We sell boiler-room fittings to heating contractors and want our own inline circulator pump, which drives water round closed heating loops in houses.
It will go into new loops and into the gaps that old pumps leave.

1. We need 100,000 a year. It is a middle-priced product: cost matters, but early failures cost us more.
2. It bolts between two pipe flanges with faces 165 mm apart. Each is the two-bolt circulator pattern, for 7/16 in bolts at 80 mm centres.
3. From the pipe's centreline it may reach 140 mm to one side and 50 mm to the other. Across that direction, nothing may stand more than 100 mm from the centreline.
4. One installer holds it up while fitting bolts, so it may weigh at most 5.5 kg.
5. It must give at least 8 m of head against a closed valve, and at least 90 l/min with no resistance.
6. The water is at 2 to 110 °C and up to 10 bar. The loop is filled once and stays closed.
7. Supply is 115 V, 60 Hz, single phase, plus or minus 10%, at no more than 2 A. A thermostat relay switches it; no speed setting is wanted.
8. It is hard-wired through 1/2 in NPT conduit fittings with conductors of 0.75 to 2.5 mm². The pipe may run upright or level, and the wiring must never end up underneath. If the pump overheats it must stop, then recover by itself.
9. No routine maintenance and no dripping. An installer must be able to let out air and free a stuck pump with hand tools, and replace the working parts without undoing the pipe flanges.
10. The maker builds pumps and small motors. Its foundry sets one core per mould, and its thread tooling cuts straight threads only.

## Design

## What the loop asks of the shaft

A small closed impeller gives a shut-off head of about 0.55 u²/g. For 8 m the tip must run at √(9.81 × 8 / 0.55) = 11.9 m/s.

Halfway along a straight line between the two duty points lie 4 m and 45 l/min: 0.75 kg/s × 9.81 × 4 = 29 W in the water. I assume 45% pump efficiency, so the impeller needs about 65 W. Drag on the rotor and in the bearings adds about 10 W. At 2,450 rpm that is 75 / 257 = 0.29 N m.

Pressure is the larger load. The motor joint seals at 91 mm diameter, so 10 bar pushes the motor off with 1.0 × π × 45.5² = 6,500 N.

## Keeping water in without a wearing seal

| Choice | Taken | Alternative at the brief's limits | Why it loses |
|---|---|---|---|
| Shaft sealing | Rotor runs in the water, inside a thin can | Dry motor with a rotating shaft seal | The seal is a wearing face that eventually drips |
| Speed | Two poles, about 3,150 rpm at shut-off | Four poles, about 1,600 rpm | 11.9 m/s needs a 143 mm impeller, leaving 11 mm at each end for collector, wall and flange |
| Can | Stainless, 0.5 mm | Plastic at 15 N/mm² when hot | Needs 1.5 mm, so the gap between the irons grows from 1.4 to 2.4 mm |
| Phase shift | Second winding and run capacitor | Shaded poles, about 25% efficient | 75 / 0.25 = 300 W, 2.6 A even at unity power factor |

The 1.4 mm between the irons is 0.1 mm of air, 0.5 mm of can, 0.5 mm of water and 0.3 mm of rotor cladding.

## Impeller and casing

The impeller is 76 mm across with seven swept-back vanes. At 3,150 rpm its tip runs at 12.5 m/s, for about 8.8 m. The inlet swings away from the motor in a swan neck to reach the eye. A volute and a widening outlet lead back to the pipe axis. The mould parts through the pipe and shaft axes, and one sand core leaves the whole waterway. A pressed-in neck ring runs 0.3 to 0.4 mm from the eye to limit leakage.

## Bearings that live on water

Grease would wash out, so an alumina shaft runs in two alumina sleeves with 0.04 mm play. Shaft and sleeves expand alike. Shut-off pressure on the 34.4 mm eye gives at most 0.086 × 929 = 80 N toward the inlet; I expect about 60 N. A carbon ring in a rubber cup takes it on the front bearing's face. The rear bearing stops backward float, set at 0.7 mm.

The shaft is hollow. Air travels through it and along the rear bearing's grooves to a screw plug at the tail. With the plug out, a screwdriver reaches a slot in the shaft.

## Carrying 6,500 N past a half-millimetre can

At the can's sized mouth the wall is 0.47 mm: 1.0 × 22.5 / 0.47 = 48 N/mm² of hoop stress. The flange and front cone cannot carry their load alone, so a cast support ring backs them and passes it to a ledge in the housing.

Four M6 screws hold the joint. Each sees 1,630 N from pressure. Tightened to 8 N m, it clamps with about 8 / (0.2 × 0.006) = 6,700 N. The housing meets the casing at one hard stop, which sets the O-ring's squeeze at 0.5 mm in 2.5 mm. The casing stays 0.1 mm clear of the can's flange.

The screws form a square, so the motor turns in quarter steps and the terminal box stays off the bottom. Drains on the other three sides let condensate out.

## The motor

The stator has 16 slots, eight for each winding. The capacitor is 20 µF; at 1.35 A it stands at 1.35 / (377 × 20 µF) = 179 V. The cage is cast in A380, a poor conductor, so its bars are 7.1 mm deep.

The housing holds roughly 160 cm³ of metal: 0.43 kg in aluminium against 1.15 kg in iron. Iron would take the pump past 5.5 kg.

## Pieces and how 100,000 a year shapes them

| Pieces | Material | Process | What it asks of the shape |
|---|---|---|---|
| Casing | Cast iron | Green sand, milled | Draft, 4.5 mm volute wall, stock on joint faces |
| Motor housing, support ring | Aluminium A380 | Die casting, turned | Draft along the shaft, stock on seats |
| Stator and rotor cores | Electrical steel M400-50A | Stamped, interlocked | Bridges of at least 0.75 mm in 0.5 mm sheet |
| Windings | Copper winding | Wound, drawn in, varnished | Slots under half full of copper |
| Slot liners, phase separators; slot wedges | Polyester-aramid laminate | Die-cut; folded from strip | One section along the length |
| Rotor cage | Aluminium A380 | Die-cast into its core | Tapered end rings |
| Can, bearing plate, neck ring, end discs | Stainless steel 304 | Pressed; drawn seats ground | Rounded bends, grinding stock |
| Rotor cladding | Stainless steel 304 | Sawn tube, rolled down | Play before rolling |
| Bearing holder, rotor sleeve, hub insert | Stainless steel 304 | Turned | Plain steps |
| Shaft, radial bearings | Ceramic Al2O3 | Fired, diamond ground | Plain sections |
| Thrust ring | Graphite | Turned, grooved, lapped | Flat running face |
| Thrust retainer; gaskets | Rubber EPDM | Moulded; die-cut | Even wall; flat sheet |
| Impeller, shroud | PPSU | Moulded, welded | Vanes along the pull; locating tongues |
| Vent plug | Brass C360 | Turned, plated | Thread relief |
| Terminal box, carrier, lid | PA6-GF30 V0 | Injection moulding | Draft, cored bosses |
| Coil caps | PPS-GF40 V0 | Injection moulding | Walls of 0.9 to 1.1 mm, draft |

Bought: capacitor and its tape, self-resetting thermal protector, spring clamps and contact, O-rings, screws, lock washer, stator pin, warning label and lead wire.

## Building from the inside out

1. Line the slots and draw in the main coils, set the separators, then draw in the auxiliary coils; wedges go in with the coils. Add caps and protector, then varnish.
2. Press the pin into the housing, shrink the stator in over it, and press in the support ring.
3. Weld the holder to the can and press in the rear bearing.
4. Build and weld the rotor, then press it on the shaft. Add retainer, thrust ring, bearing plate and impeller.
5. Slide can and rotor in. The plate presses into the can's mouth, so a removed motor keeps its rotor.
6. Screw the motor to the casing, then fit plug, warning label, box, terminals and capacitor.

## Check against the brief

| Need | Verdict |
|---|---|
| 1. Volume and cost | Processes suit 100,000 a year; not costed, so parts and assembly must be priced before release |
| 2. Flanges | Met: 165 mm, with 12.5 mm slots for bolts at 80 mm centres |
| 3. Room | Met: 127 of 140 mm on the motor side, about 40 of 50 mm behind, 87 of 100 mm to the lid's top |
| 4. Mass | To be weighed: about 5.1 kg expected, 5.5 kg allowed |
| 5. Head and flow | To be tested: about 8.8 m and 106 l/min expected |
| 6. Pressure and heat | To be tested, above all the support ring's web, the bends of the can's tail and the coils, whose insulation has about 15 °C in hand. The capacitor's heat beside the motor must be worked out and its temperature class specified |
| 7. Supply | To be tested: 195 W / 115 V = 1.7 A expected at unity power factor, but 195 / 103.5 = 1.9 A with mains 10% low. Keeping to 2 A there takes a power factor of about 0.94; if it is lower, windings or capacitor must change |
| 8. Conduit entry | To be tested: the thread is straight, so a tapered fitting grips over fewer turns |
| 8. Conductors, box position | Position met by quarter-turn mounting. The clamps are rated for 2.5 mm²; their hold on 0.75 mm² isn't shown and must be agreed with their supplier |
| 8. Overheating | To be tested: the self-resetting protector opens at 150 °C, and must act in time with a stuck rotor |
| 9. No maintenance or dripping | To be tested over life |
| 9. Venting | To be tested: the plug sits at shaft height, so air above it in the can may clear only with the pump running |
| 9. Freeing, replacement | Replacement met with hand tools: four motor screws. Freeing has its shaft slot, but the torque that the brittle alumina bears there must be worked out and tested. Either job on a hot loop can scald, as the label round the plug warns |
| 10. Maker's limits | Met: one core, straight threads |

Still to be settled:

- With mains 10% high the capacitor stands at about 1.1 × 179 = 197 V, and at light load may slightly exceed its 200 V rating. Such capacitors bear 10% more, 220 V. Measure it there; if it passes 220 V, a higher-rated capacitor must go in.
- At 110 °C the aluminium housing outgrows the stator by about 0.09 mm of its 0.10 mm grip. The pin then holds the torque, but not the stator's place along the shaft. A tighter fit, with its tolerances, must be worked out.
- The bearings need water, so the pump must never run dry; the instructions must say to fill and vent it first.

## Hot coils and a scalding plug

With water at 110 °C the hottest coil may reach about 140 °C, 10 °C above the usual 130 °C long-life rating of polyester film and of PBT. Failed insulation can put mains on the housing, so liners, separators and wedges are of polyester-aramid laminate, rated for 155 °C, and the coil caps of PPS, rated higher still; both cost more. That leaves 155 - 140 = 15 °C in hand.

With the plug out or the motor screws undone, a loop at 110 °C and 10 bar sprays the installer. A label round the plug says, and the instructions must still be written to say, to let the water cool before slackening the plug and, before taking out plug or motor, to switch off, shut the valves on both sides or drain the loop, and let the pressure out past the slackened plug.

design.py (build123d, millimetres) builds the pieces and their assembly, and ends with product, the parts list, where each made piece names the folder of its shop programs. Part 1 of 2:

FILE: design.py
"""Inline wet rotor circulator pump, 115 V, 1/12 hp. The pipe runs along y, the shaft along x."""
from functools import cache
from math import copysign, cos, radians, sin, tan

from build123d import *


# Casing: its origin is where the pipe and shaft axes cross
FACE = 82.5  # flange face; two-bolt circulator flange, 7/16 in bolts at 80 centres
PORT_D, FACE_D, FLANGE_BACK = 26, 64, 70.5
GROOVE_ID, GROOVE_OD, GROOVE_DEPTH = 44.5, 58.5, 3.5
EAR_H, SLOT_W, SLOT_FROM = 47, 12.5, 33.5
EAR_TIP = EAR_H + 5.5  # before it is rounded
BOLT_Z, SEAT_D, SEAT_Y, SEAT_L = 40, 24, 73, 8  # spot face behind each slot
RIB_X, RIB_W = 15.5, 8
SEAM, COLLAR_R = 26, 52  # joint with the motor
LUG_X, LUG_HALF, BOLT_PITCH = 9, 45.5, 79
CAST_WALL, CAST_DRAFT, CORE_PRINT = 4.5, 1.5, 25
EDGE_BREAK = 0.3  # milled on the edges of the three joint faces and the bolt seats
VOLUTE_R, VOLUTE_GROWTH, VOLUTE_BACK = 41.5, 3, 17  # two-centre spiral
SPIGOT_D, SPIGOT_L, SPIGOT_LEAD, OPENING_D = 98, 2, 0.4, 78
CAN_GAP, PLATE_GAP = 0.1, 0.2  # the seam is the one hard stop: the casing stands clear of can and bearing plate
SEAL_D, SEAL_CORD, SEAL_DEPTH, SEAL_W = 86, 2.5, 2, 3.5
EYE_D, NECK_D, NECK_X, NECK_L = 31, 37, -9.5, 7.5
# Rows of the ducts: y, x from, x to, z from, z to, height of the widest line
SWAN_NECK = [(-75, -21, 17, -20, 20, 0), (-66, -28.5, 14, -20, 20, 0), (-56, -33.5, 9, -20, 20, 0), (-44, -38, 3, -20, 20, 0), (-31, -39.5, -2, -20, 20, 0),
             (-17, -37, -4, -20, 20, 0), (-4, -32, -4, -19.5, 19.5, 0), (6, -26, -4, -17, 17, 0), (14, -20, -5, -12, 12, 0), (19, -14, -7, -6, 6, 0)]
OUTLET_NECK = [(16, -7, 24, -45, 12, 0), (30, -14, 25, -41, 17, 0), (42, -17, 24, -32, 17.5, 0), (52, -17.5, 21, -25, 17.5, 0), (64, -18, 18.5, -19.5, 18, 0)]
INLET = [(-73, -16, 12, -13.5, 13.5, 0), (-64, -23, 8, -14, 14, 0), (-55, -28, 1, -15, 15, 0), (-44, -32.5, -6, -15.5, 15.5, 0), (-31, -34.5, -9.5, -15.5, 15.5, 0),
         (-17, -32, -12, -15.5, 15.5, 0), (-4, -27, -10.5, -14.5, 14.5, 0), (4, -22.5, -10.5, -12, 12, 0), (11, -17, -11, -6, 6, 0)]
OUTLET = [(72, -13, 13, -13, 13, 0), (62, -11.5, 13.5, -14, 11, -1), (52, -8, 15, -18, 7, -5), (42, -3, 16, -24.5, -1, -12), (30, 2, 16, -33, -15, -24), (18, 5, 15, -38, -30, -34)]

# Motor housing: its origin is on the shaft axis at the seam
MOTOR_L, MOTOR_R, MOTOR_DRAFT, END_WALL, LUG_T = 96, 50.5, 0.7, 3, 10.5
LUG_POCKET = (41.5, 31.5)
RAIL_IN, RAIL_OUT, RAIL_TOP, RAIL_L = 31, 36, 47, 93
NOTCH_X, NOTCH_W, NOTCH_DEPTH = 12, 7, 3  # in each rail, from the middle of the box
DRAIN_W, DRAIN_DEPTH, GUTTER_R = 4, 6, 46.8  # a gutter and a drain on each side that may come to lie lowest
TAIL_D, TAIL_L, TAIL_PROUD, TAIL_FLOAT = 20, 9, 1, 0.6
RIM_D, RIM_T = 96, 3  # seat of the ring that backs the can's flange
PIN_D, PIN_L, PIN_DEPTH = 3, 6, 1.8  # stands in a notch of the stator and guides it in

# Stator and rotor
STATOR_D, STATOR_GRIP, STATOR_BORE, STACK_X, STACK_L = 92, 0.1, 46.2, 50.5, 40
SLOTS, TOOTH_W, SLOT_MOUTH, SLOT_ROOT, SLOT_CENTRE = 16, 4.4, 2.4, 24.5, 32.5
LINER_T, CUFF, WEDGE_T, WEDGE_L, WEDGE_BEND, COIL_GAP, COIL_L = 0.25, 2.5, 0.5, 3, 0.8, 3, 12.5
COIL_ARCH = 1  # room between one winding's coil ends and the other's bundles
COIL_CAP_T, COIL_CAP_L, SPOKES, SPOKE_W = 1.1, 14, 3, 8
MAIN_SLOTS, MAIN_COIL, AUX_COIL = (2, 3, 4, 5, 10, 11, 12, 13), (32.5, 41.3), (24.9, 32.2)
ROTOR_D, CLAD_T, DISC_T, BARS, SKEW = 44, 0.3, 0.5, 22, 16
BAR_D, BAR_R, BAR_FOOT_D, BAR_FOOT_R = 3.5, 19.2, 2.3, 15  # deep bars between parallel-sided teeth
RING_L, RING_ID = 5.5, 19
CORE_D = ROTOR_D - 2 * CLAD_T
SLEEVE_D, SLEEVE_GRIP, SLEEVE_END_D, SLEEVE_NOSE, SLEEVE_LAND = 15, 0.05, 14.9, 1.5, 6.5
DISC_D, DISC_BORE = CORE_D - 0.05, SLEEVE_END_D + 0.05

# Wet parts
CAN_T, CAN_BORE, CAN_FLAT, CAN_CONE, CAN_TUBE, CAN_L = 0.5, 45, 40, 4.5, 76.5, 86
MOUTH_D, MOUTH_L = CAN_BORE + 0.06, 14  # sized to take the bearing plate
SUPPORT_BORE, SUPPORT_BACK, SUPPORT_SKIRT, PILOT_L = CAN_BORE + 2 * CAN_T + 0.06, 8.5, 16, 4
PLATE_T, PLATE_D, PLATE_DEPTH, VENT_D, VENT_R = 0.8, 83, 14.3, 2.5, 16
BALANCE_R = 30  # vents in the plate's flange let the water into the room between it and the can's cone
BEARING_D, BEARING_BORE, BEARING_L, BEARING_CHAMFER, FLUSH_D = 20, 12, 12, 1.5, 1.2
PLAY, GRIP, HOT_GRIP, END_FLOAT = 0.04, 0.03, 0.04, 0.7  # running play; interference a side; that across steel round ceramic, which heat eases
SIZING = 0.1
SHAFT_D, SHAFT_BORE, SHAFT_X, SHAFT_L = BEARING_BORE - PLAY, 4, 7, 102
FRONT_SEAT_D, REAR_SEAT_D = 12.6, 12.3  # the rotor's seats stand above the journals
HOLDER_D, HOLDER_COLLAR, COLLAR_L = 24, 25.6, 8
TAIL_SEAL, TAIL_CORD, TAIL_GROOVE_D, TAIL_GROOVE_W, TAIL_GROOVE_AT = 17, 1.5, 17.6, 2, 5  # keeps vented water out of the motor
PLUG_THREAD, PLUG_PITCH, PLUG_L, PLUG_HEAD, PLUG_SEAL, PLUG_CORD = 10, 1, 12, 4, 11, 2
PLUG_D, PLUG_SLOT_W, PLUG_SLOT_DEPTH, PLUG_RELIEF, PLUG_SHOULDER = 19.5, 2, 2, (8.4, 2), (11.4, 1.4)
THRUST_D, THRUST_BORE, THRUST_L, RETAINER_WALL = 22, 13, 4, 2.5
THRUST_GROOVES, THRUST_GROOVE_D, THRUST_GROOVE_DEPTH = 6, 3, 0.8
IMPELLER_D, VANES, VANE_T, VANE_ROOT, OUTLET_W, SHROUD_T, IMPELLER_X = 76, 7, 2, 1, 4.5, 2, 12.5
EYE_L, EYE_LEAD, SHROUD_RISE, NECK_T = 7.5, (0.9, 1.6), 7.5, 1
TONGUE_FROM, TONGUE_TO, TONGUE_H = 21, 35, 0.6  # on each vane; it centres the shroud and starts the weld
INSERT_D, INSERT_L, INSERT_GROOVE, HUB_D = 16, 13, (14.8, 8.5), 21

# Terminal box: its origin is on its underside, above the shaft axis
BOX_X, BOX_Z, BOX_L, BOX_NEAR, BOX_FAR, BOX_H, BOX_WALL = 85, 52, 74, -47, 64, 19, 2
BOX_ROUND, SKIRT_ROOT, CARRIER_ROUND = 1, 0.6, 0.75  # inside corners of the mouldings
CAP_D, CAP_L, CAP_AT = 24, 57, (-28.5, 49.7, 7.2)
TAPE_L, TAPE_W, TAPE_T = 50, 9, 1  # under the capacitor
HUB_X, HUB_Z, CONDUIT_HUB_D, HUB_L, HUB_PROUD = -18.5, 11, 25, 17, 0.8
NPT_D, NPT_PITCH, NPT_CORE, NPT_L = 21.3, 1.814, 19, 12  # conduit entry for 1/2-14 NPT fittings, tapped straight to NPSM sizes without the 1:16 taper
THROAT_D, THROAT_AT = 17, 15  # stops the conduit
FLUTES = [(-36.9, -41.5, 17), (-35.5, -45.5, 17), (-31.3, -46.9, 6.5)]  # on the corner beside the hub: x, y, height
LID_SCREWS, LID_H = [(-32.5, -41.5), (32.5, 59.5)], 16
LIP_H, LIP_T, LIP_PLAY, KEEPER_GAP = 2.5, 1.4, 0.25, 0.5
WINDOW_X, WINDOW, SLEEVE_DROP, GASKET_SHEET, GASKET_T, GASKET_WEB = 25.5, (10, 16), 3, 2, 1.6, 3.5  # way for the motor leads
BOSS_Y, BOSS_D, EARTH_RISE, THREAD_DEPTH = 23.5, 9, 4, 9.1
BOX_SCREWS, EARTH = [(-12, -BOSS_Y), (WINDOW_X, -BOSS_Y), (-2, BOSS_Y)], (WINDOW_X, BOSS_Y)
TAG_T, LOCK_WASHER = 0.8, (7.6, 4.1, 0.9)  # under the earth screw
CARRIER_X, CARRIER_FAR, CARRIER_STEP, CARRIER_NEAR, CARRIER_H, CARRIER_WALL, DECK_H, DECK_FAR = 19, 8, -17, -43.5, 16, 1.5, 11, -3
CLAMP_X, CLAMP_Y, CLAMP_L, CLAMP_W, CLAMP_H = 12, (-19, -27, -35), 9, 4.4, 19  # neutral, earth, line
LEVER_L, LEVER_W, BARRIER_H = 7.5, 1.6, 12.5  # only the levers stand above the deck, 6.4 apart
MAINS_X, CAP_LEAD_Z, LEAD_Z = 3, 17, 6.5  # each clamp's entries; the mains wire goes in from above
CONTACT_Y, CONTACT_H, CONTACT_LEAD_Z, FOOT_L, FOOT_T = 2, 7, 5, 1.5, 0.7
PROTECTOR = (4, 8, 20)
FLANGE_GASKET = (58.8, 50, 4.5)  # outside, inside, thickness; it grips the outer wall of its groove
WARNING_LABEL = (80, 24, 0.2)  # outside, inside, thickness; on the end of the motor housing, round the plug
ASIDE = (150, 140)

# Stations along the shaft
AXIS_Z = COLLAR_R
CAN_X = SEAM - SPIGOT_L - CAN_T
PLATE_X = CAN_X - PLATE_T
SLEEVE_X = STACK_X - RING_L - DISC_T
CLAD_L = STACK_L + 2 * (STACK_X - SLEEVE_X)
THRUST_X = SLEEVE_X - RETAINER_WALL - THRUST_L
FRONT_BEARING_X = THRUST_X - BEARING_L
REAR_BEARING_X = SLEEVE_X + CLAD_L + SLEEVE_NOSE + END_FLOAT
PLUG_X = SEAM + MOTOR_L + TAIL_PROUD
PIN_X = STACK_X + PIN_D
HOLDER_X = CAN_X + CAN_L - COLLAR_L
COIL_START, COIL_END = STACK_X - COIL_GAP - COIL_L, STACK_X + STACK_L + COIL_GAP + COIL_L
PROTECTOR_AT = (COIL_END + PROTECTOR[0] / 2, -MAIN_COIL[0] - 1.5, AXIS_Z)
BASE = (Align.CENTER, Align.CENTER, Align.MIN)
TOP = (Align.CENTER, Align.CENTER, Align.MAX)

# Wet faces of the drawn pieces: r, z and the radius of each bend
CAN = [(RIM_D / 2 - 0.3, 0), (CAN_FLAT, 0, 3), (CAN_BORE / 2, CAN_CONE, 2), (CAN_BORE / 2, CAN_TUBE, 7), (HOLDER_COLLAR / 2 + 0.7, CAN_L, 1.5), (HOLDER_D / 2 + 0.05, CAN_L)]
PLATE_HUB, PLATE_CUP = BEARING_D / 2 - SIZING + PLATE_T, MOUTH_D / 2 + SIZING - PLATE_T
PLATE = [(PLATE_D / 2, 0), (PLATE_CUP, 0, 2.8), (PLATE_CUP, PLATE_DEPTH - PLATE_T, 2), (PLATE_HUB, PLATE_DEPTH - PLATE_T, 2),
         (PLATE_HUB, FRONT_BEARING_X - CAN_X, 2.4), (6.75, FRONT_BEARING_X - CAN_X)]
NECK = [(EYE_D / 2, NECK_T), (NECK_D / 2 + SIZING - NECK_T, NECK_T, 2), (NECK_D / 2 + SIZING - NECK_T, NECK_L)]


def outline(points):
    """A polygon; a third number rounds that corner."""
    with BuildSketch() as sketch:
        Polygon(*[p[:2] for p in points], align=None)
        for x, y, radius in (p for p in points if len(p) == 3):
            fillet(sketch.vertices().sort_by_distance((x, y, 0))[0], radius)
    return sketch.sketch


def turned(points):
    """An outline of (r, z), revolved about z."""
    with BuildPart() as part:
        with BuildSketch(Plane.XZ):
            add(outline(points))
        revolve(axis=Axis.Z)
    return part.part


def drawn(points, thickness):
    """Sheet that follows a line of (r, z) round the z axis."""
    with BuildPart() as part:
        with BuildSketch(Plane.XZ):
            with BuildLine():
                FilletPolyline(*[p[:2] for p in points], radius=[p[2] for p in points[1:-1]])
                offset(amount=thickness, side=Side.RIGHT)
            make_face()
        revolve(axis=Axis.Z)
    return part.part


def ring(outer, inner, length):
    with BuildPart() as part:
        Cylinder(outer / 2, length, align=BASE)
        Hole(inner / 2)
    return part.part


def roots(part, z):
    """The edges where ribs stand on the face at that height."""
    face = part.faces().filter_by(Plane.XY).filter_by_position(Axis.Z, z - 0.01, z + 0.01).sort_by(SortBy.AREA)[-1]
    return [edge for wire in face.inner_wires() for edge in wire.edges()]


def duct(rows, port=None, full=False):
    """A loft along y through ovals (full: squarer ones) that lean in from their widest line; it may start from the round port at that y."""
    with BuildPart() as part:
        if port:
            with BuildSketch(Plane.XZ.offset(-port)):
                with BuildLine():
                    for z in (-PORT_D / 2, PORT_D / 2):
                        ThreePointArc((-PORT_D / 2, 0), (0, z), (PORT_D / 2, 0))
                make_face()
        for y, x0, x1, z0, z1, mid in rows:
            with BuildSketch(Plane.XZ.offset(-y)):
                with BuildLine():
                    for z in (z0, z1):
                        count, pull = (2, mid + (z - mid) * 16 / 15) if full else (1, mid + (z - mid) * 4 / 3)
                        Bezier((x0, mid), *[(x0 + 1, pull)] * count, *[(x1 - 1, pull)] * count, (x1, mid))
                make_face()
        loft()
    return part.part


def volute(wall):
    """The collector round the impeller: two half rings, the lower one wider."""
    with BuildPart() as part:
        for side, radius in ((1, VOLUTE_R), (-1, VOLUTE_R + VOLUTE_GROWTH)):
            centre = Pos(0, -side * VOLUTE_GROWTH / 2)
            r = radius + wall
            with BuildSketch(centre):
                add(outline([(-2.5 - wall, side * (radius - 19)), (-wall, side * r, 7 + wall), (VOLUTE_BACK + wall, side * r, 3), (VOLUTE_BACK + wall, side * (radius - 19))]))
            revolve(axis=Axis(centre.position, (1, 0, 0)), revolution_arc=180)
    return part.part


def flange_rib():
    """Stiffens an ear on either side of its bolt."""
    with BuildPart() as rib:
        with BuildSketch(Plane.XY.offset(8)):
            with Locations((0, FLANGE_BACK + 6)):
                Rectangle(RIB_W, 22, align=(Align.CENTER, Align.MAX))
        extrude(amount=EAR_H - 8, taper=2)
        split(bisect_by=Plane((0, FLANGE_BACK + 0.5, EAR_H), z_dir=(0, 1, -0.35)))
        fillet(rib.faces().sort_by(Axis.Y)[0].edges().group_by(SortBy.LENGTH)[-1], 1.5)
    return rib.part


def flange_plan():
    """Half a flange, with its forked ear."""
    with BuildSketch() as plan:
        add(outline([(FACE_D / 2 + 1.5, 0), (FACE_D / 2 + 1, 12, 20), (9, EAR_TIP, 2.6), (SLOT_W / 2 + 0.3, EAR_H - 3, 8), (SLOT_W / 2, SLOT_FROM, SLOT_W / 2 - 0.2), (0, SLOT_FROM), (0, 0)]))
        mirror(about=Plane.YZ)
    return plan.sketch


def flange():
    """The flange on +y as cast, with its raised face left long."""
    lean = EAR_TIP * tan(radians(CAST_DRAFT))
    with BuildPart() as part:
        with BuildSketch(Plane.XZ.offset(-FLANGE_BACK + 12)):
            add(flange_plan())
        blank = extrude(amount=-25, mode=Mode.PRIVATE)
        with BuildSketch(Plane.YZ):
            Polygon((FLANGE_BACK, 0), (FACE - 1, 0), (FACE - 1 - lean, EAR_TIP), (FLANGE_BACK + lean, EAR_TIP), align=None)
        extrude(amount=FACE_D, both=True)
        add(blank, mode=Mode.INTERSECT)
        fillet([e for face in part.faces().filter_by(lambda f: abs(f.normal_at().Y) > 0.9) for e in face.edges() if e.center().Z > 1], 1.2)
        for x in (-RIB_X, RIB_X):
            add(Pos(x, 0) * flange_rib() & Pos(0, -3, -1) * blank)
        with BuildSketch(Plane.XZ.offset(-FLANGE_BACK - 2)):  # rib on the parting line
            Polygon((-FACE_D / 2, 0), (FACE_D / 2, 0), (FACE_D / 2 - 2, 2.5), (2 - FACE_D / 2, 2.5), align=None)
        extrude(amount=4.5)
        mirror(about=Plane.XY)
        add(turned([(0, FLANGE_BACK - 16), (22, FLANGE_BACK - 13, 2.5), (23, FLANGE_BACK - 1, 3), (27, FLANGE_BACK + 3), (FACE_D / 2, FLANGE_BACK + 4), (FACE_D / 2, FACE + 5), (0, FACE + 5)]), rotation=(-90, 0, 0))
    return part.part


def lug_plan():
    """The square that carries the four corner lugs."""
    with BuildSketch() as plan:
        add(outline([(LUG_HALF + 1, 0), (LUG_HALF - 0.2, LUG_HALF - 0.2, 4), (0, LUG_HALF - 0.2), (0, 0)]))
        mirror(about=Plane.YZ)
        mirror(about=Plane.XZ)
    return plan.sketch


@cache
def casing_body():
    """The outside as cast; the three faces that are machined are left long."""
    with BuildPart() as body:
        with BuildSketch(Plane.YZ.offset(LUG_X - 1.5)):
            add(lug_plan())
        extrude(amount=SEAM - LUG_X + 8)
        for side in (1, -1):
            split(bisect_by=Plane((LUG_X - 1, 0, 0), z_dir=(1, 0, side * tan(radians(CAST_DRAFT)))))
        add(turned([(0, -17), (22, -16, 3), (23.5, -11.5, 1), (28, -10.5, 2), (29, -8), (38, -3), (42, 12), (47.5, 13.5, 1), (48, 16), (COLLAR_R, 17, 1.5), (COLLAR_R, SEAM + 8), (0, SEAM + 8)]), rotation=(0, 90, 0))
        add(volute(CAST_WALL))
        add(duct(SWAN_NECK, full=True))
        add(duct(OUTLET_NECK))
        for rows in (SWAN_NECK, OUTLET_NECK):  # bead on the parting line
            add(duct([(y, x0 - 0.5, x0 + 3, -0.8, 0.8, 0) for y, x0, *_ in rows]))
        with PolarLocations(0, 2):
            add(flange())
    return body.part


@cache
def waterway():
    """The room that the sand core leaves."""
    with BuildPart() as water:
        add(turned([(0, -18), (EYE_D / 2 - 6, -17), (EYE_D / 2, -12), (EYE_D / 2, NECK_X + NECK_L), (26, NECK_X + NECK_L + 0.5), (OPENING_D / 2 - 2, 6), (OPENING_D / 2 - 2, SEAM + CORE_PRINT), (0, SEAM + CORE_PRINT)]), rotation=(0, 90, 0))
        add(volute(0))
        for rows, side in ((INLET, -1), (OUTLET, 1)):
            port = duct(rows, side * (FACE - 1.5))
            add(port)
            extrude(port.faces().filter_by(GeomType.PLANE).sort_by(Axis.Y)[-(side > 0)], amount=CORE_PRINT)
    return water.part


def make_casing():
    with BuildPart() as casing:
        add(casing_body())
        Box(100, 2 * FACE, 150, mode=Mode.INTERSECT)
        with Locations(Plane.YZ.offset(SEAM)):
            Box(2 * COLLAR_R + 4, 2 * COLLAR_R + 4, 10, align=BASE, mode=Mode.SUBTRACT)
        add(waterway(), mode=Mode.SUBTRACT)
        groove, shoulder, step = SEAL_D / 2 + SEAL_CORD, CAN_X - CAN_GAP, PLATE_X - PLATE_GAP
        add(turned([(0, NECK_X), (NECK_D / 2, NECK_X), (NECK_D / 2, VOLUTE_BACK - 3), (OPENING_D / 2, VOLUTE_BACK - 3), (OPENING_D / 2, step), (groove - SEAL_W, step), (groove - SEAL_W, CAN_X - SEAL_DEPTH),
                    (groove, CAN_X - SEAL_DEPTH), (groove, shoulder), (SPIGOT_D / 2, shoulder), (SPIGOT_D / 2, SEAM), (0, SEAM)]), rotation=(0, 90, 0), mode=Mode.SUBTRACT)
        with Locations(Plane.YZ.offset(SEAM)), GridLocations(BOLT_PITCH, BOLT_PITCH, 2, 2):
            Hole(3, SEAM - LUG_X + 2)  # M6
        with Locations(Plane.XZ.offset(FACE - GROOVE_DEPTH), Plane.XZ.offset(-FACE)):
            add(ring(GROOVE_OD, GROOVE_ID, GROOVE_DEPTH), mode=Mode.SUBTRACT)
        for side in (1, -1):  # flat seats for the bolts
            with BuildSketch(Plane.XZ.offset(-side * SEAT_Y)):
                with GridLocations(1, 2 * BOLT_Z + SEAT_D, 1, 2):
                    SlotCenterToCenter(SEAT_D, SEAT_D, rotation=90)
            extrude(amount=side * SEAT_L, mode=Mode.SUBTRACT)
    return casing.part


def make_neck_ring():
    with BuildPart() as neck:
        add(drawn(NECK, NECK_T))
        Cylinder(NECK_D / 2 + GRIP, NECK_L, align=BASE, mode=Mode.INTERSECT)
    return neck.part


BOSSES = [(BOX_X - SEAM + x, y, BOX_Z) for x, y in BOX_SCREWS] + [(BOX_X - SEAM + EARTH[0], EARTH[1], BOX_Z + EARTH_RISE)]
SEAT_END = STACK_X + STACK_L - SEAM


def housing_room():
    """The room inside the motor housing as cast."""
    end, boss = MOTOR_L - END_WALL, MOTOR_L - TAIL_L
    return turned([(0, -5), (45.8, -5), (44.6, end, 3), (TAIL_D / 2 + 4, end, 1.5), (TAIL_D / 2 + 3.5, boss), (TAIL_D / 2 + 0.8, boss), (TAIL_D / 2 - 0.4, boss + 2.5), (TAIL_D / 2 - 0.8, end), (0, end)])


def housing_pins():
    """The four screw holes, the pockets that core out their lugs, and the gutters that lead condensate under the stator to the drains, as cast."""
    with BuildPart() as pins:
        with Locations(Plane.YZ), GridLocations(BOLT_PITCH, BOLT_PITCH, 2, 2):
            Cone(3.7, 3.3, LUG_T, align=BASE)
        with Locations(Plane.YZ), PolarLocations(0, 4), Locations(LUG_POCKET, LUG_POCKET[::-1]):
            Cone(1.6, 1.3, LUG_T - 3, align=BASE)
        for x, radius, draft in ((MOTOR_L - END_WALL - 4, GUTTER_R, 0.7), (DRAIN_DEPTH, MOTOR_R + 2, 5)):
            with BuildSketch(Plane.YZ.offset(x)):
                with PolarLocations(radius, 3, start_angle=180, angular_range=270):
                    Rectangle(9, DRAIN_W, align=(Align.MAX, Align.CENTER))
            extrude(amount=-x - 3, taper=-draft)
    return pins.part


@cache
def housing_casting(stock=0):
    spigot, mouth = SPIGOT_D / 2 - PLAY + stock, -SPIGOT_L - stock
    with BuildPart() as housing:
        add(turned([(0, mouth), (spigot - SPIGOT_LEAD, mouth), (spigot, mouth + SPIGOT_LEAD), (spigot, 0), (MOTOR_R, 0), (MOTOR_R - MOTOR_L * tan(radians(MOTOR_DRAFT)), MOTOR_L, 2.5), (0, MOTOR_L)]), rotation=(0, 90, 0))
        with BuildSketch(Plane.YZ):
            RectangleRounded(2 * LUG_HALF, 2 * LUG_HALF, 4)
        extrude(amount=LUG_T, taper=1.5)
        for side in (1, -1):  # rails that carry the terminal box
            for x, draft in ((0, 0), (RAIL_L, 0.9)):
                with BuildSketch(Plane.YZ.offset(x)):
                    web, lip = RAIL_OUT - 2.4 - draft, RAIL_TOP - 2.6 + draft
                    Polygon(*[(side * y, z) for y, z in ((RAIL_IN - 0.6, 34), (web, 34), (web, lip - 1.5), (RAIL_OUT - draft, lip), (RAIL_OUT - draft, RAIL_TOP), (RAIL_IN, RAIL_TOP))], align=None)
            loft(ruled=True)
            with Locations((LUG_T + 3, side * (RAIL_IN - 0.5), RAIL_TOP - 0.5)):  # gusset
                Cone(3, 1.5, 10, align=TOP)
        with BuildSketch(Plane.XY.offset(BOX_Z - GASKET_T)):  # collar round the lead window
            with Locations((BOX_X - SEAM + WINDOW_X, 0)):
                RectangleRounded(WINDOW[0] + 2 * GASKET_WEB, WINDOW[1] + 2 * GASKET_WEB, 5)
        extrude(amount=-6, taper=-3)
        with Locations(*BOSSES[:-1], Pos(0, 0, stock) * Pos(BOSSES[-1])):  # the earth boss is faced and stays bare
            Cone(BOSS_D / 2 + 0.8, BOSS_D / 2, 16, align=TOP)
        add(housing_room(), rotation=(0, 90, 0), mode=Mode.SUBTRACT)
        with BuildSketch(Plane.XY.offset(BOX_Z - 10)):
            with Locations((BOX_X - SEAM + WINDOW_X, 0)):
                RectangleRounded(WINDOW[0] - 0.6, WINDOW[1] - 0.6, 2)
        extrude(amount=10, taper=-2, mode=Mode.SUBTRACT)
        add(housing_pins(), mode=Mode.SUBTRACT)
    return housing.part


def make_motor_housing():
    with BuildPart() as housing:
        add(housing_casting())
        with Locations(Plane.YZ):
            Cylinder(STATOR_D / 2, SEAT_END, align=BASE, mode=Mode.SUBTRACT)
            Cylinder(TAIL_D / 2, MOTOR_L, align=BASE, mode=Mode.SUBTRACT)
        with Locations(Plane.YZ.offset(-SPIGOT_L)):
            Cylinder(RIM_D / 2, RIM_T, align=BASE, mode=Mode.SUBTRACT)
        with Locations((PIN_X - SEAM, 0, BOX_Z)):
            Hole(PIN_D / 2, 10)
        with Locations(*[(BOX_X - SEAM + NOTCH_X, y, RAIL_TOP) for y in (RAIL_OUT - 2, 2 - RAIL_OUT)]):
            Box(NOTCH_W, 8, 2 * NOTCH_DEPTH, mode=Mode.SUBTRACT)
        with Locations(*BOSSES):
            Hole(2, THREAD_DEPTH)  # M4
            Hole(1.65, THREAD_DEPTH + 1.1)
    return housing.part


def slot_width(radius, inset):
    """Half the width between two parallel-sided teeth."""
    return radius * tan(radians(180 / SLOTS)) - (TOOTH_W / 2 + inset) / cos(radians(180 / SLOTS))


def slot(inset, root=SLOT_ROOT):
    """A pear-shaped stator slot, along x."""
    angle = radians(180 / SLOTS)
    radius, width = SLOT_CENTRE * sin(angle) - TOOTH_W / 2 - inset, slot_width(root, inset)
    x, y = SLOT_CENTRE - radius * sin(angle), radius * cos(angle)
    with BuildSketch() as sketch:
        with BuildLine():
            Polyline((x, y), (root, width), (root, -width), (x, -y))
            ThreePointArc((x, -y), (SLOT_CENTRE + radius, 0), (x, y))
        make_face()
    return sketch.sketch


def slot_foot(inset, length):
    """The end of a lined slot that the wedge closes."""
    root, end = SLOT_ROOT + inset, SLOT_ROOT + length
    near, far, bend = slot_width(root, LINER_T + inset), slot_width(end, LINER_T + inset), WEDGE_BEND - inset
    return outline([(root, near, bend), (root, -near, bend), (end, -far), (end, far)])


def stator_stack(outside):
    with BuildPart() as core:
        with BuildSketch():
            Circle(outside / 2)
            Circle(STATOR_BORE / 2, mode=Mode.SUBTRACT)
            with PolarLocations(0, SLOTS):
                add(slot(0), mode=Mode.SUBTRACT)
            with PolarLocations(STATOR_BORE / 2, SLOTS):
                Rectangle(4, SLOT_MOUTH, mode=Mode.SUBTRACT)
            with PolarLocations(STATOR_D / 2, 4):  # one notch takes the pin, the others lie over the gutters
                Rectangle(2 * PIN_DEPTH + 0.4, PIN_D + 0.1, mode=Mode.SUBTRACT)
        extrude(amount=STACK_L)
    return core.part


def make_stator_core():
    return stator_stack(STATOR_D + STATOR_GRIP)


def make_stator_pin():
    with BuildPart() as pin:  # ISO 2338
        Cylinder(PIN_D / 2, PIN_L, align=BASE)
    return pin.part


def make_slot_liner():
    with BuildPart() as liner:
        with BuildSketch():
            add(slot(0, SLOT_ROOT + 0.1))
            add(slot(LINER_T), mode=Mode.SUBTRACT)
        extrude(amount=STACK_L + 2 * CUFF)
    return liner.part


def make_slot_wedge():
    """Covers the tooth tips and the slot's mouth; its legs lap inside the liner."""
    with BuildPart() as wedge:
        with BuildSketch():
            add(slot_foot(0, WEDGE_L))
            add(slot_foot(WEDGE_T, WEDGE_L + 0.1), mode=Mode.SUBTRACT)
        extrude(amount=STACK_L + 2 * CUFF)
    return wedge.part


def winding(slots, coil):
    # The room that the wire fills; the coil ends of the two poles are drawn as one ring
    sector = outline([(d / 2, side * d / 2 * tan(radians(180 / SLOTS))) for d, side in ((STATOR_BORE, -1), (STATOR_D, -1), (STATOR_D, 1), (STATOR_BORE, 1))])
    with BuildPart() as part:
        for near, far in ((-COIL_GAP, -COIL_GAP - COIL_L), (STACK_L + COIL_GAP, STACK_L + COIL_GAP + COIL_L)):
            add(turned([(coil[0], near), (coil[1], near), (coil[1], far, 2), (coil[0], far, 1)]))
        with BuildSketch(Plane.XY.offset(-COIL_GAP - COIL_ARCH)):  # the coil ends arch over the other winding's bundles
            with Locations(*[Rot(0, 0, k * 360 / SLOTS) for k in range(SLOTS) if k not in slots]):
                add(sector)
        extrude(amount=STACK_L + 2 * (COIL_GAP + COIL_ARCH), mode=Mode.SUBTRACT)
        with BuildSketch(Plane.XY.offset(-COIL_GAP)):
            with Locations(*[Rot(0, 0, k * 360 / SLOTS) for k in slots]):
                add(slot(LINER_T + 0.03, SLOT_ROOT + WEDGE_L + 0.1) + slot_foot(WEDGE_T + 0.03, WEDGE_L + 0.2))
        extrude(amount=STACK_L + 2 * COIL_GAP)
    return part.part


def make_main_winding():
    return winding(MAIN_SLOTS, MAIN_COIL)


def make_auxiliary_winding():
    return winding([k for k in range(SLOTS) if k not in MAIN_SLOTS], AUX_COIL)


SEPARATOR_BORE = AUX_COIL[1] + MAIN_COIL[0] - LINER_T


def make_phase_separator():
    return ring(SEPARATOR_BORE + 2 * LINER_T, SEPARATOR_BORE, COIL_L)


def make_coil_cap():
    """Stands between the coil ends and the metal round them; the leads and the protector pass its windows."""
    inner, outer, wall, lean = SLOT_ROOT - 0.15, MAIN_COIL[1] + 0.1, COIL_CAP_T, 0.16
    with BuildPart() as cap:
        add(turned([(inner - wall + lean, -wall, 0.5), (outer + wall, -wall, 1), (outer + wall + lean, COIL_CAP_L), (outer + lean, COIL_CAP_L), (outer, 0, 0.5),
                    (inner, 0, 0.5), (inner - lean, COIL_CAP_L), (inner - wall, COIL_CAP_L)]))
        with BuildSketch():
            Circle(outer - 1.2)
            Circle(inner + 1.2, mode=Mode.SUBTRACT)
            with PolarLocations(outer, SPOKES):
                Rectangle(outer, SPOKE_W, mode=Mode.SUBTRACT)
        extrude(amount=-wall, mode=Mode.SUBTRACT)
    return cap.part


def make_rotor_can():
    with BuildPart() as can:
        add(drawn(CAN, CAN_T))
        Cylinder(MOUTH_D / 2, MOUTH_L, align=BASE, mode=Mode.SUBTRACT)
    return can.part


SUPPORT_RIM, SUPPORT_PILOT = RIM_D - 0.3, STATOR_D + 2 * GRIP
HUB_SEAT, CUP_SEAT = FRONT_BEARING_X - PLATE_X + 1, 4


def support_casting():
    stock, slope, body = 0.4, CAN_CONE / (CAN_FLAT - CAN_BORE / 2), STATOR_D / 2
    bore, rim, flat, ledge = SUPPORT_BORE / 2 - stock, SUPPORT_RIM / 2 + stock, CAN_FLAT + 0.1, CAN_T + RIM_T
    return turned([(bore + 0.1, CAN_T + (flat - bore - 0.1) * slope, 3), (flat + stock / slope, CAN_T - stock), (rim, CAN_T - stock), (rim - 0.1, ledge + stock), (body + stock, ledge + stock),
                   (body + stock - 0.1, ledge + PILOT_L - 1.3), (body - 0.2, ledge + PILOT_L), (body - 0.4, SUPPORT_SKIRT, 0.5), (body - 3, SUPPORT_SKIRT, 0.5), (body - 3.5, 6, 2),
                   (CAN_FLAT - 1.5, 6, 3), (bore + 6, SUPPORT_BACK, 3), (bore - 0.05, SUPPORT_BACK)])


def make_support_ring():
    """Backs the thin flange of the can, centres its mouth, and takes the water's pressure to the motor housing."""
    rim, ledge = SUPPORT_RIM / 2, CAN_T + RIM_T
    with BuildPart() as support:
        add(support_casting())
        add(turned([(SUPPORT_BORE / 2, CAN_T), (rim, CAN_T), (rim, ledge), (SUPPORT_PILOT / 2, ledge), (SUPPORT_PILOT / 2, SUPPORT_SKIRT + 1), (SUPPORT_BORE / 2, SUPPORT_SKIRT + 1)]), mode=Mode.INTERSECT)
    return support.part


def make_bearing_plate():
    with BuildPart() as plate:
        add(drawn(PLATE, PLATE_T))
        with Locations((0, 0, HUB_SEAT)):
            Cylinder(BEARING_D / 2, BEARING_L, align=BASE, mode=Mode.SUBTRACT)
        with Locations((0, 0, CUP_SEAT)):
            add(ring(PLATE_D, MOUTH_D + 2 * GRIP, PLATE_DEPTH), mode=Mode.SUBTRACT)
        for radius in (VENT_R, BALANCE_R):
            with PolarLocations(radius, 2):
                Hole(VENT_D / 2)
    return plate.part


HOLDER_L, HOLDER_SEAT, NOSE_L = PLUG_X - HOLDER_X, REAR_BEARING_X + BEARING_L - HOLDER_X, TAIL_PROUD + TAIL_L + TAIL_FLOAT
PLUG_SEAT_D, PLUG_SEAT_DEPTH = PLUG_SHOULDER[0] + 2.5 * PLUG_CORD, 0.8 * PLUG_CORD


def make_bearing_holder():
    shoulder = HOLDER_L - NOSE_L
    with BuildPart() as holder:
        add(turned([(0, 0), (HOLDER_COLLAR / 2, 0), (HOLDER_COLLAR / 2, COLLAR_L), (HOLDER_D / 2, COLLAR_L), (HOLDER_D / 2, shoulder), (TAIL_D / 2 - PLAY, shoulder), (TAIL_D / 2 - PLAY, HOLDER_L), (0, HOLDER_L)]))
        Cylinder(BEARING_D / 2, HOLDER_SEAT, align=BASE, mode=Mode.SUBTRACT)
        with Locations((0, 0, HOLDER_L)):
            CounterBoreHole(PLUG_THREAD / 2, PLUG_SEAT_D / 2, PLUG_SEAT_DEPTH)  # M10 x 1
        with Locations((0, 0, HOLDER_L - TAIL_GROOVE_AT - TAIL_GROOVE_W / 2)):
            add(ring(HOLDER_D, TAIL_GROOVE_D, TAIL_GROOVE_W), mode=Mode.SUBTRACT)
    return holder.part


def bearing_blank(stock):
    """Three grooves along the bore let water and air through."""
    inner, outer, end = BEARING_BORE / 2 - stock, (BEARING_D + HOT_GRIP) / 2 + stock, BEARING_L + stock
    with BuildPart() as bearing:
        add(turned([(inner, 0), (outer - stock - BEARING_CHAMFER, 0), (outer, BEARING_CHAMFER + stock), (outer, end), (inner, end)]))
        with PolarLocations(BEARING_BORE / 2, 3):
            Hole(FLUSH_D / 2)
    return bearing.part


def make_radial_bearing():
    return bearing_blank(0)


def shaft_line(stock):
    """r and z: the front journal, the rotor's two seats with their leads, the rear journal."""
    journal, front, rear = (d / 2 + stock for d in (SHAFT_D, FRONT_SEAT_D, REAR_SEAT_D))
    start, step, end = SLEEVE_X - SHAFT_X, STACK_X - SHAFT_X, SLEEVE_X + CLAD_L - SHAFT_X
    return [(journal, 0), (journal, start), (front, start + 0.4), (front, step - 1), (rear, step), (rear, end), (journal, end + 1), (journal, SHAFT_L)]


def shaft_blank(stock):
    with BuildPart() as shaft:
        add(turned([(SHAFT_BORE / 2, 0), *shaft_line(stock), (SHAFT_BORE / 2, SHAFT_L)]))
        chamfer([end.outer_wire().edge() for end in shaft.faces().filter_by(Axis.Z)], 0.5 + stock)
        with Locations((0, 0, SHAFT_L)):
            Box(2 * SHAFT_D, 1.5, 2, align=TOP, mode=Mode.SUBTRACT)  # for a screwdriver
    return shaft.part


def make_shaft():
    return shaft_blank(0)


SLEEVE_L, CORE_AT = CLAD_L + SLEEVE_NOSE, STACK_X - SLEEVE_X
SLEEVE_LINE = [(SLEEVE_END_D / 2, 0), (SLEEVE_END_D / 2, CORE_AT - 0.5), ((SLEEVE_D + SLEEVE_GRIP) / 2, CORE_AT), ((SLEEVE_D + SLEEVE_GRIP) / 2, CORE_AT + STACK_L - 0.5),
               (SLEEVE_END_D / 2, CORE_AT + STACK_L), (SLEEVE_END_D / 2, SLEEVE_L)]


def make_rotor_sleeve():
    """Its ends pass freely through the core and grip the shaft's seats; within the core it stands clear of the shaft."""
    with BuildPart() as sleeve:
        add(turned([(0, 0), *SLEEVE_LINE, (0, SLEEVE_L)]))
        Hole((REAR_SEAT_D - HOT_GRIP) / 2)
        Cylinder((FRONT_SEAT_D - HOT_GRIP) / 2, SLEEVE_L - SLEEVE_LAND, align=BASE, mode=Mode.SUBTRACT)
    return sleeve.part


@cache
def rotor_bars():
    head, foot = BAR_D / 2, BAR_FOOT_D / 2
    with BuildSketch() as bar:
        with BuildLine():
            ThreePointArc((BAR_R, -head), (BAR_R + head, 0), (BAR_R, head))
            Line((BAR_R, head), (BAR_FOOT_R, foot))
            ThreePointArc((BAR_FOOT_R, foot), (BAR_FOOT_R - foot, 0), (BAR_FOOT_R, -foot))
            Line((BAR_FOOT_R, -foot), (BAR_R, -head))
        make_face()
    skewed = Solid.extrude_linear_with_rotation(bar.face(), (0, 0, 0), (0, 0, STACK_L), SKEW)
    return [place * skewed for place in PolarLocations(0, BARS).local_locations]


def make_rotor_core():
    with BuildPart() as core:
        add(ring(CORE_D, SLEEVE_D, STACK_L))
        add(rotor_bars(), mode=Mode.SUBTRACT)
    return core.part


def end_rings():
    """They back the end discs against the water's pressure."""
    return [turned([(RING_ID / 2, z), (CORE_D / 2 - 0.1, z), (CORE_D / 2 - 0.3, z + rise, 0.3), (RING_ID / 2 + 0.4, z + rise, 0.3)]) for z, rise in ((0, -RING_L), (STACK_L, RING_L))]


def make_rotor_cage():
    with BuildPart() as cage:
        add(rotor_bars())
        add(end_rings())
    return cage.part


def make_rotor_cladding():  # as rolled down on the core
    return ring(ROTOR_D, CORE_D, CLAD_L)


def make_rotor_end_disc():
    return ring(DISC_D, DISC_BORE, DISC_T)


def make_thrust_ring():
    """Radial grooves part its face into pads and feed them with water."""
    with BuildPart() as thrust:
        add(ring(THRUST_D, THRUST_BORE, THRUST_L))
        with Locations((0, 0, THRUST_GROOVE_DEPTH - THRUST_GROOVE_D / 2)), PolarLocations(THRUST_D / 2, THRUST_GROOVES):
            Cylinder(THRUST_GROOVE_D / 2, THRUST_D - THRUST_BORE + 2, rotation=(0, 90, 0), mode=Mode.SUBTRACT)
    return thrust.part


def make_thrust_retainer():
    bore, seat, outer, back = SHAFT_D / 2 - 0.4, THRUST_D / 2 - 0.3, THRUST_D / 2 + RETAINER_WALL, THRUST_L + RETAINER_WALL
    return turned([(seat, 1), (outer, 1), (outer, back, 1), (bore, back), (bore, THRUST_L), (seat, THRUST_L)])


# The impeller and its shroud share an origin on the front of the back plate
SHROUD_LINE = [(IMPELLER_D / 2, -OUTLET_W), (EYE_D / 2, -OUTLET_W - SHROUD_RISE, 4), (EYE_D / 2, -OUTLET_W - SHROUD_RISE - EYE_L)]
HUB_FRONT = SHAFT_X - IMPELLER_X


def on_shroud(r, depth):
    """r and z of a point that lies so deep in the shroud's cone."""
    return (r, -OUTLET_W - SHROUD_RISE * (IMPELLER_D - 2 * r) / (IMPELLER_D - EYE_D) - depth)


TONGUE = [on_shroud(TONGUE_TO, 0), on_shroud(TONGUE_TO, TONGUE_H), on_shroud(TONGUE_FROM, TONGUE_H), on_shroud(TONGUE_FROM, 0)]


def vanes(bounds):
    """What lies of the vanes within a line of (r, z)."""
    with BuildPart() as part:
        with BuildSketch():
            with BuildLine():  # swept back against the rotation
                ThreePointArc(*[(r * cos(radians(a)), -r * sin(radians(a))) for r, a in ((17, 0), (27, 42), (IMPELLER_D / 2 - 1.3, 76))])
                offset(amount=VANE_T / 2)
            make_face()
        vane = extrude(amount=-OUTLET_W - SHROUD_RISE, taper=1, mode=Mode.PRIVATE)
        with PolarLocations(0, VANES):
            add(vane)
        Cylinder(IMPELLER_D, SHROUD_T, align=BASE)  # the back plate, before it is trimmed
        fillet(roots(part, 0), VANE_ROOT)
        add(turned(bounds), mode=Mode.INTERSECT)
    return part.part


def make_impeller():
    rim, eye, front = SHROUD_LINE
    with BuildPart() as impeller:
        add(vanes([(0, 0), (IMPELLER_D / 2, 0), rim, *TONGUE, eye, front, (0, front[1])]))
        back = HUB_FRONT + INSERT_L
        add(turned([(0, HUB_FRONT), (HUB_D / 2 - 0.3, HUB_FRONT, 1.5), (HUB_D / 2, 0, 1.5), (IMPELLER_D / 2, 0), (IMPELLER_D / 2 - 0.05, SHROUD_T), (HUB_D / 2, SHROUD_T, 0.8), (HUB_D / 2 - 0.2, back), (0, back)]))
        with Locations((0, 0, HUB_FRONT)):
            add(hub_insert_blank(), mode=Mode.SUBTRACT)
    return impeller.part


def make_impeller_shroud():
    rim, eye, front = SHROUD_LINE
    outer = EYE_D / 2 + SHROUD_T - 0.2
    with BuildPart() as shroud:
        add(turned([rim, eye, (front[0] - 0.1, front[1]), (outer - 0.1 - EYE_LEAD[0], front[1]), (outer - 0.1, front[1] + EYE_LEAD[1]), (outer, eye[1] - 1.4, 0.8), (rim[0] - 0.05, rim[1] - SHROUD_T)]))
        add(vanes([(TONGUE_TO, -1), *TONGUE[1:3], (TONGUE_FROM, -1)]), mode=Mode.SUBTRACT)
    return shroud.part


def hub_insert_blank():
    """Grooved and knurled, so that the plastic keys on it."""
    r, root, start = INSERT_D / 2, INSERT_GROOVE[0] / 2, INSERT_GROOVE[1]
    return turned([(0, 0), (r, 0), (r, start), (root, start), (root, start + 2), (r, start + 2), (r, INSERT_L), (0, INSERT_L)])


def make_hub_insert():
    with BuildPart() as insert:
        add(hub_insert_blank())
        Hole((SHAFT_D - HOT_GRIP) / 2)
    return insert.part


def make_vent_plug():
    """Its O-ring is stretched on the shoulder, and comes out with it."""
    r, neck, head, (shoulder, drop) = PLUG_THREAD / 2, PLUG_RELIEF[0] / 2, PLUG_D / 2, PLUG_SHOULDER
    with BuildPart() as plug:
        add(turned([(0, -PLUG_L), (r - 0.7, -PLUG_L), (r, 0.7 - PLUG_L), (r, -drop - PLUG_RELIEF[1]), (neck, -drop - PLUG_RELIEF[1]), (neck, -drop), (shoulder / 2, -drop), (shoulder / 2, 0),
                    (head, 0), (head, PLUG_HEAD), (0, PLUG_HEAD)]))
        with Locations((0, 0, PLUG_HEAD)):
            Box(TAIL_D, PLUG_SLOT_W, PLUG_SLOT_DEPTH, align=TOP, mode=Mode.SUBTRACT)
    return plug.part


def box_plan(inset):
    """The rim of the terminal box and of its lid."""
    x, near, far, tight = BOX_L / 2 - inset, BOX_NEAR + inset, BOX_FAR - inset, max(3 - inset, BOX_ROUND + 0.6)
    return outline([(-x, near, 5 - inset), (x, near, tight), (x, far, 5 - inset), (-x, far, tight)])


def box_tray(inset):
    """The tray with its trough for the capacitor: its outside, or with the wall as inset the room in it."""
    trough = BOX_FAR + 0.1 - CAP_AT[1]
    with BuildPart() as tray:
        with BuildSketch(Plane.XY.offset(BOX_H)):
            add(box_plan(inset))
        extrude(amount=-BOX_H - 10, taper=1)
        with BuildSketch(Plane.YZ) as section:
            with Locations((BOX_NEAR - 1, inset)):
                Rectangle(CAP_AT[1] - BOX_NEAR, BOX_H, align=Align.MIN)
            with Locations((CAP_AT[1], CAP_AT[2] - CAP_D / 2 - TAPE_T - BOX_WALL + inset)):
                RectangleRounded(2 * (trough - inset), 50, trough - inset - 0.1, align=(Align.CENTER, Align.MIN))
            fillet(section.vertices().sort_by_distance((CAP_AT[1] - trough, inset, 0))[0], BOX_ROUND + inset)
        extrude(amount=BOX_L, both=True, mode=Mode.INTERSECT)
    return tray.part


HUB_PLANE = Plane((HUB_X, BOX_NEAR - HUB_PROUD, HUB_Z), x_dir=(1, 0, 0), z_dir=(0, 1, 0))


def hub_bore(mouth, end):
    """The way through the conduit hub, by its diameter at the mouth and before the throat."""
    return HUB_PLANE * turned([(0, 0), (mouth / 2, 0), (end / 2, THROAT_AT), (THROAT_D / 2, THROAT_AT + 0.75), (THROAT_D / 2 - 0.05, HUB_L + 1), (0, HUB_L + 1)])


@cache
def box_moulding():
    hub_r, hub_end = CONDUIT_HUB_D / 2, BOX_NEAR - HUB_PROUD + HUB_L
    with BuildPart() as box:
        add(box_tray(0))
        add(box_tray(BOX_WALL), mode=Mode.SUBTRACT)
        fillet(box.edges().filter_by(Edge.is_interior), BOX_ROUND)
        with BuildSketch():  # skirts that stand on the rails
            with Locations((-2, RAIL_IN + 2.5), (-2, -RAIL_IN - 2.5)):
                Rectangle(BOX_L - 6, 1.6)
        extrude(amount=RAIL_TOP - BOX_Z, taper=1)
        fillet(roots(box, 0), SKIRT_ROOT)
        with BuildSketch(Plane.XY.offset(HUB_Z)):  # saddle of the conduit hub
            with Locations((HUB_X, hub_end)):
                Rectangle(CONDUIT_HUB_D + 0.2, HUB_L - 2, align=(Align.CENTER, Align.MAX))
        extrude(amount=1 - HUB_Z, taper=-1)
        with Locations(*[(x, y, BOX_H) for x, y in LID_SCREWS]):
            bosses = Cone(3.6, 3.2, BOX_H + 6, align=TOP, mode=Mode.PRIVATE)
        add(bosses & box_tray(BOX_WALL / 2))
        with BuildSketch(Plane.XY.offset(-SKIRT_ROOT)):  # cored out beside the hub
            with Locations((HUB_X, -RAIL_IN - 3.5)):
                Rectangle(CONDUIT_HUB_D - 3.4, HUB_L, align=(Align.CENTER, Align.MAX))
        extrude(amount=6 + SKIRT_ROOT, taper=1, mode=Mode.SUBTRACT)
        with Locations(HUB_PLANE):
            hub = Cylinder(hub_r, HUB_L + 1, align=BASE, mode=Mode.PRIVATE)
        add(split(hub, Plane((0, hub_end, HUB_Z), z_dir=(0, -1, -tan(radians(1)))), mode=Mode.PRIVATE))
        add(hub_bore(NPT_CORE - 0.1, NPT_CORE - 0.4), mode=Mode.SUBTRACT)
        with Locations(*[(x, y, BOX_H) for x, y in LID_SCREWS]):
            Hole(1.15, 9)
        with Locations(*[(x, y, -8) for x, y in LID_SCREWS]):
            Cone(1.9, 1.6, 16.5, align=BASE, mode=Mode.SUBTRACT)
        for x, y, height in FLUTES:
            with Locations((x, y, -1)):
                Cone(1.1, 0.8, height + 1, align=BASE, mode=Mode.SUBTRACT)
        with BuildSketch():  # sleeve that leads the wires through the metal
            with Locations((WINDOW_X, 0)):
                RectangleRounded(WINDOW[0] - 0.8, WINDOW[1] - 0.8, 2)
        extrude(amount=-SLEEVE_DROP, taper=1)
        with BuildSketch(Plane.XY.offset(BOX_WALL)):
            with Locations((WINDOW_X, 0)):
                RectangleRounded(WINDOW[0] - 3, WINDOW[1] - 3, 1)
            with Locations(*BOX_SCREWS):
                Circle(2.25)
            with Locations(EARTH):
                Circle(BOSS_D / 2 + 0.7)
        extrude(amount=-BOX_WALL - SLEEVE_DROP, taper=1, mode=Mode.SUBTRACT)
    return box.part


def make_terminal_box():
    with BuildPart() as box:
        add(box_moulding())
        add(hub_bore(NPT_CORE, NPT_CORE), mode=Mode.SUBTRACT)
        with Locations(HUB_PLANE):
            Cylinder(NPT_D / 2, NPT_L, align=BASE, mode=Mode.SUBTRACT)
    return box.part


def lid_shell(inset):
    """The lid with a well at each screw: its outside, or with the wall as inset the room in it."""
    with BuildPart() as shell:
        with BuildSketch():
            add(box_plan(inset))
        extrude(amount=LID_H - inset, taper=1)
        with BuildSketch(Plane.XY.offset(BOX_WALL - inset)):
            for x, y in LID_SCREWS:
                with Locations((x + copysign(6, x), y + copysign(6, y))):
                    RectangleRounded(18.6 + 2 * inset, 18.6 + 2 * inset, 3.3 + inset)
        extrude(amount=LID_H, taper=-1, mode=Mode.SUBTRACT)
        fillet(shell.edges().group_by(Axis.Z)[-1], 2.5 - inset)
    return shell.part


def lid_notch():
    """Room for the top of the conduit hub."""
    with BuildPart() as notch:
        with Locations(Pos(0, -LIP_T, -BOX_H) * HUB_PLANE.location):
            Cylinder(CONDUIT_HUB_D / 2 + 0.2, HUB_L + LIP_T + 0.5, align=BASE)
    return notch.part

def make_lid():
    with BuildPart() as lid:
        add(lid_shell(0))
        with BuildSketch(Plane.XY.offset(-LIP_H)):  # a lip round the box's rim locates it and sheds drips
            add(box_plan(-LIP_PLAY - LIP_T))
        extrude(amount=LIP_H + BOX_WALL, taper=1)
        with BuildSketch():
            add(box_plan(-LIP_PLAY))
        extrude(amount=-LIP_H, taper=-1, mode=Mode.SUBTRACT)
        add(lid_shell(BOX_WALL), mode=Mode.SUBTRACT)
        with BuildSketch(Plane.XY.offset(LID_H - BOX_WALL)):  # ribs that keep the capacitor in its trough
            with Locations((0, CAP_AT[1])), GridLocations(CAP_L / 2, 1, 2, 1):
                Rectangle(1.4, 14)
        extrude(amount=CAP_AT[2] + CAP_D / 2 + KEEPER_GAP - BOX_H - LID_H + BOX_WALL, taper=0.7)
        add(lid_notch(), mode=Mode.SUBTRACT)
        with Locations(*LID_SCREWS):
            Cylinder(1.6, BOX_WALL, align=BASE, mode=Mode.SUBTRACT)
    return lid.part


def make_flange_gasket():
    return ring(*FLANGE_GASKET)


def make_box_gasket():
    with BuildPart() as gasket:
        with BuildSketch():
            RectangleRounded(WINDOW[0] + 2 * GASKET_WEB, WINDOW[1] + 2 * GASKET_WEB, 5)
            RectangleRounded(*WINDOW, 2, mode=Mode.SUBTRACT)
        extrude(amount=GASKET_SHEET)
    return gasket.part


def carrier_plan(inset, far=CARRIER_FAR):
    x, corner = CARRIER_X - inset, HUB_X + CONDUIT_HUB_D / 2 + 0.8 + inset
    return outline([(-x, far - inset), (-x, CARRIER_STEP + inset), (corner, CARRIER_STEP + inset), (corner, CARRIER_NEAR + inset), (x, CARRIER_NEAR + inset), (x, far - inset)])


BARRIER_Y = [(a + b) / 2 for a, b in zip(CLAMP_Y, CLAMP_Y[1:])]
LEVER_X = CLAMP_X + (CLAMP_L - LEVER_L) / 2


def carrier_underside():
    """The room under the deck: a cell for each clamp with a way out for its lead, and a recess for the contact's foot."""
    with BuildPart() as room:
        with BuildSketch(Plane.XY.offset(DECK_H - CARRIER_WALL)):
            add(carrier_plan(CARRIER_WALL + 0.1, DECK_FAR))
            with Locations(*[(0, y) for y in BARRIER_Y]):
                Rectangle(2 * CARRIER_X, CARRIER_WALL, mode=Mode.SUBTRACT)
        extrude(amount=CARRIER_WALL - DECK_H, taper=-0.6)
        fillet(room.edges().filter_by_position(Axis.Z, 1, DECK_H), CARRIER_ROUND)
        with BuildSketch():
            with Locations(*[(CARRIER_X, y) for y in CLAMP_Y]):
                Rectangle(5, 4)
        extrude(amount=LEAD_Z + 2.5, taper=3)
        with Locations((CLAMP_X - CLAMP_L / 2, CONTACT_Y)):
            Box(2 * FOOT_L + 0.6, CLAMP_W + 0.6, FOOT_T, align=BASE)
    return room.part


def carrier_topside():
    """The room over the deck, and behind it the well for the capacitor's contact."""
    with BuildPart() as room:
        with BuildSketch(Plane.XY.offset(CARRIER_WALL)):
            add(carrier_plan(CARRIER_WALL + 0.2))
        extrude(amount=CARRIER_H, taper=-0.6)
        with BuildSketch():  # the deck
            with Locations((0, DECK_FAR + 0.1)):
                Rectangle(3 * CARRIER_X, -CARRIER_NEAR, align=(Align.CENTER, Align.MAX))
        extrude(amount=DECK_H, taper=0.6, mode=Mode.SUBTRACT)
        with BuildSketch(Plane.XY.offset(DECK_H)):  # ribs between the wire entries
            with Locations(*[(CARRIER_X - 1, y) for y in BARRIER_Y]):
                Rectangle(CARRIER_X, CARRIER_WALL, align=(Align.MAX, Align.CENTER))
        extrude(amount=BARRIER_H - DECK_H, mode=Mode.SUBTRACT)
        fillet([edge for edge in room.edges().filter_by_position(Axis.Z, 0, CARRIER_H) if not edge.is_interior], CARRIER_ROUND)
    return room.part
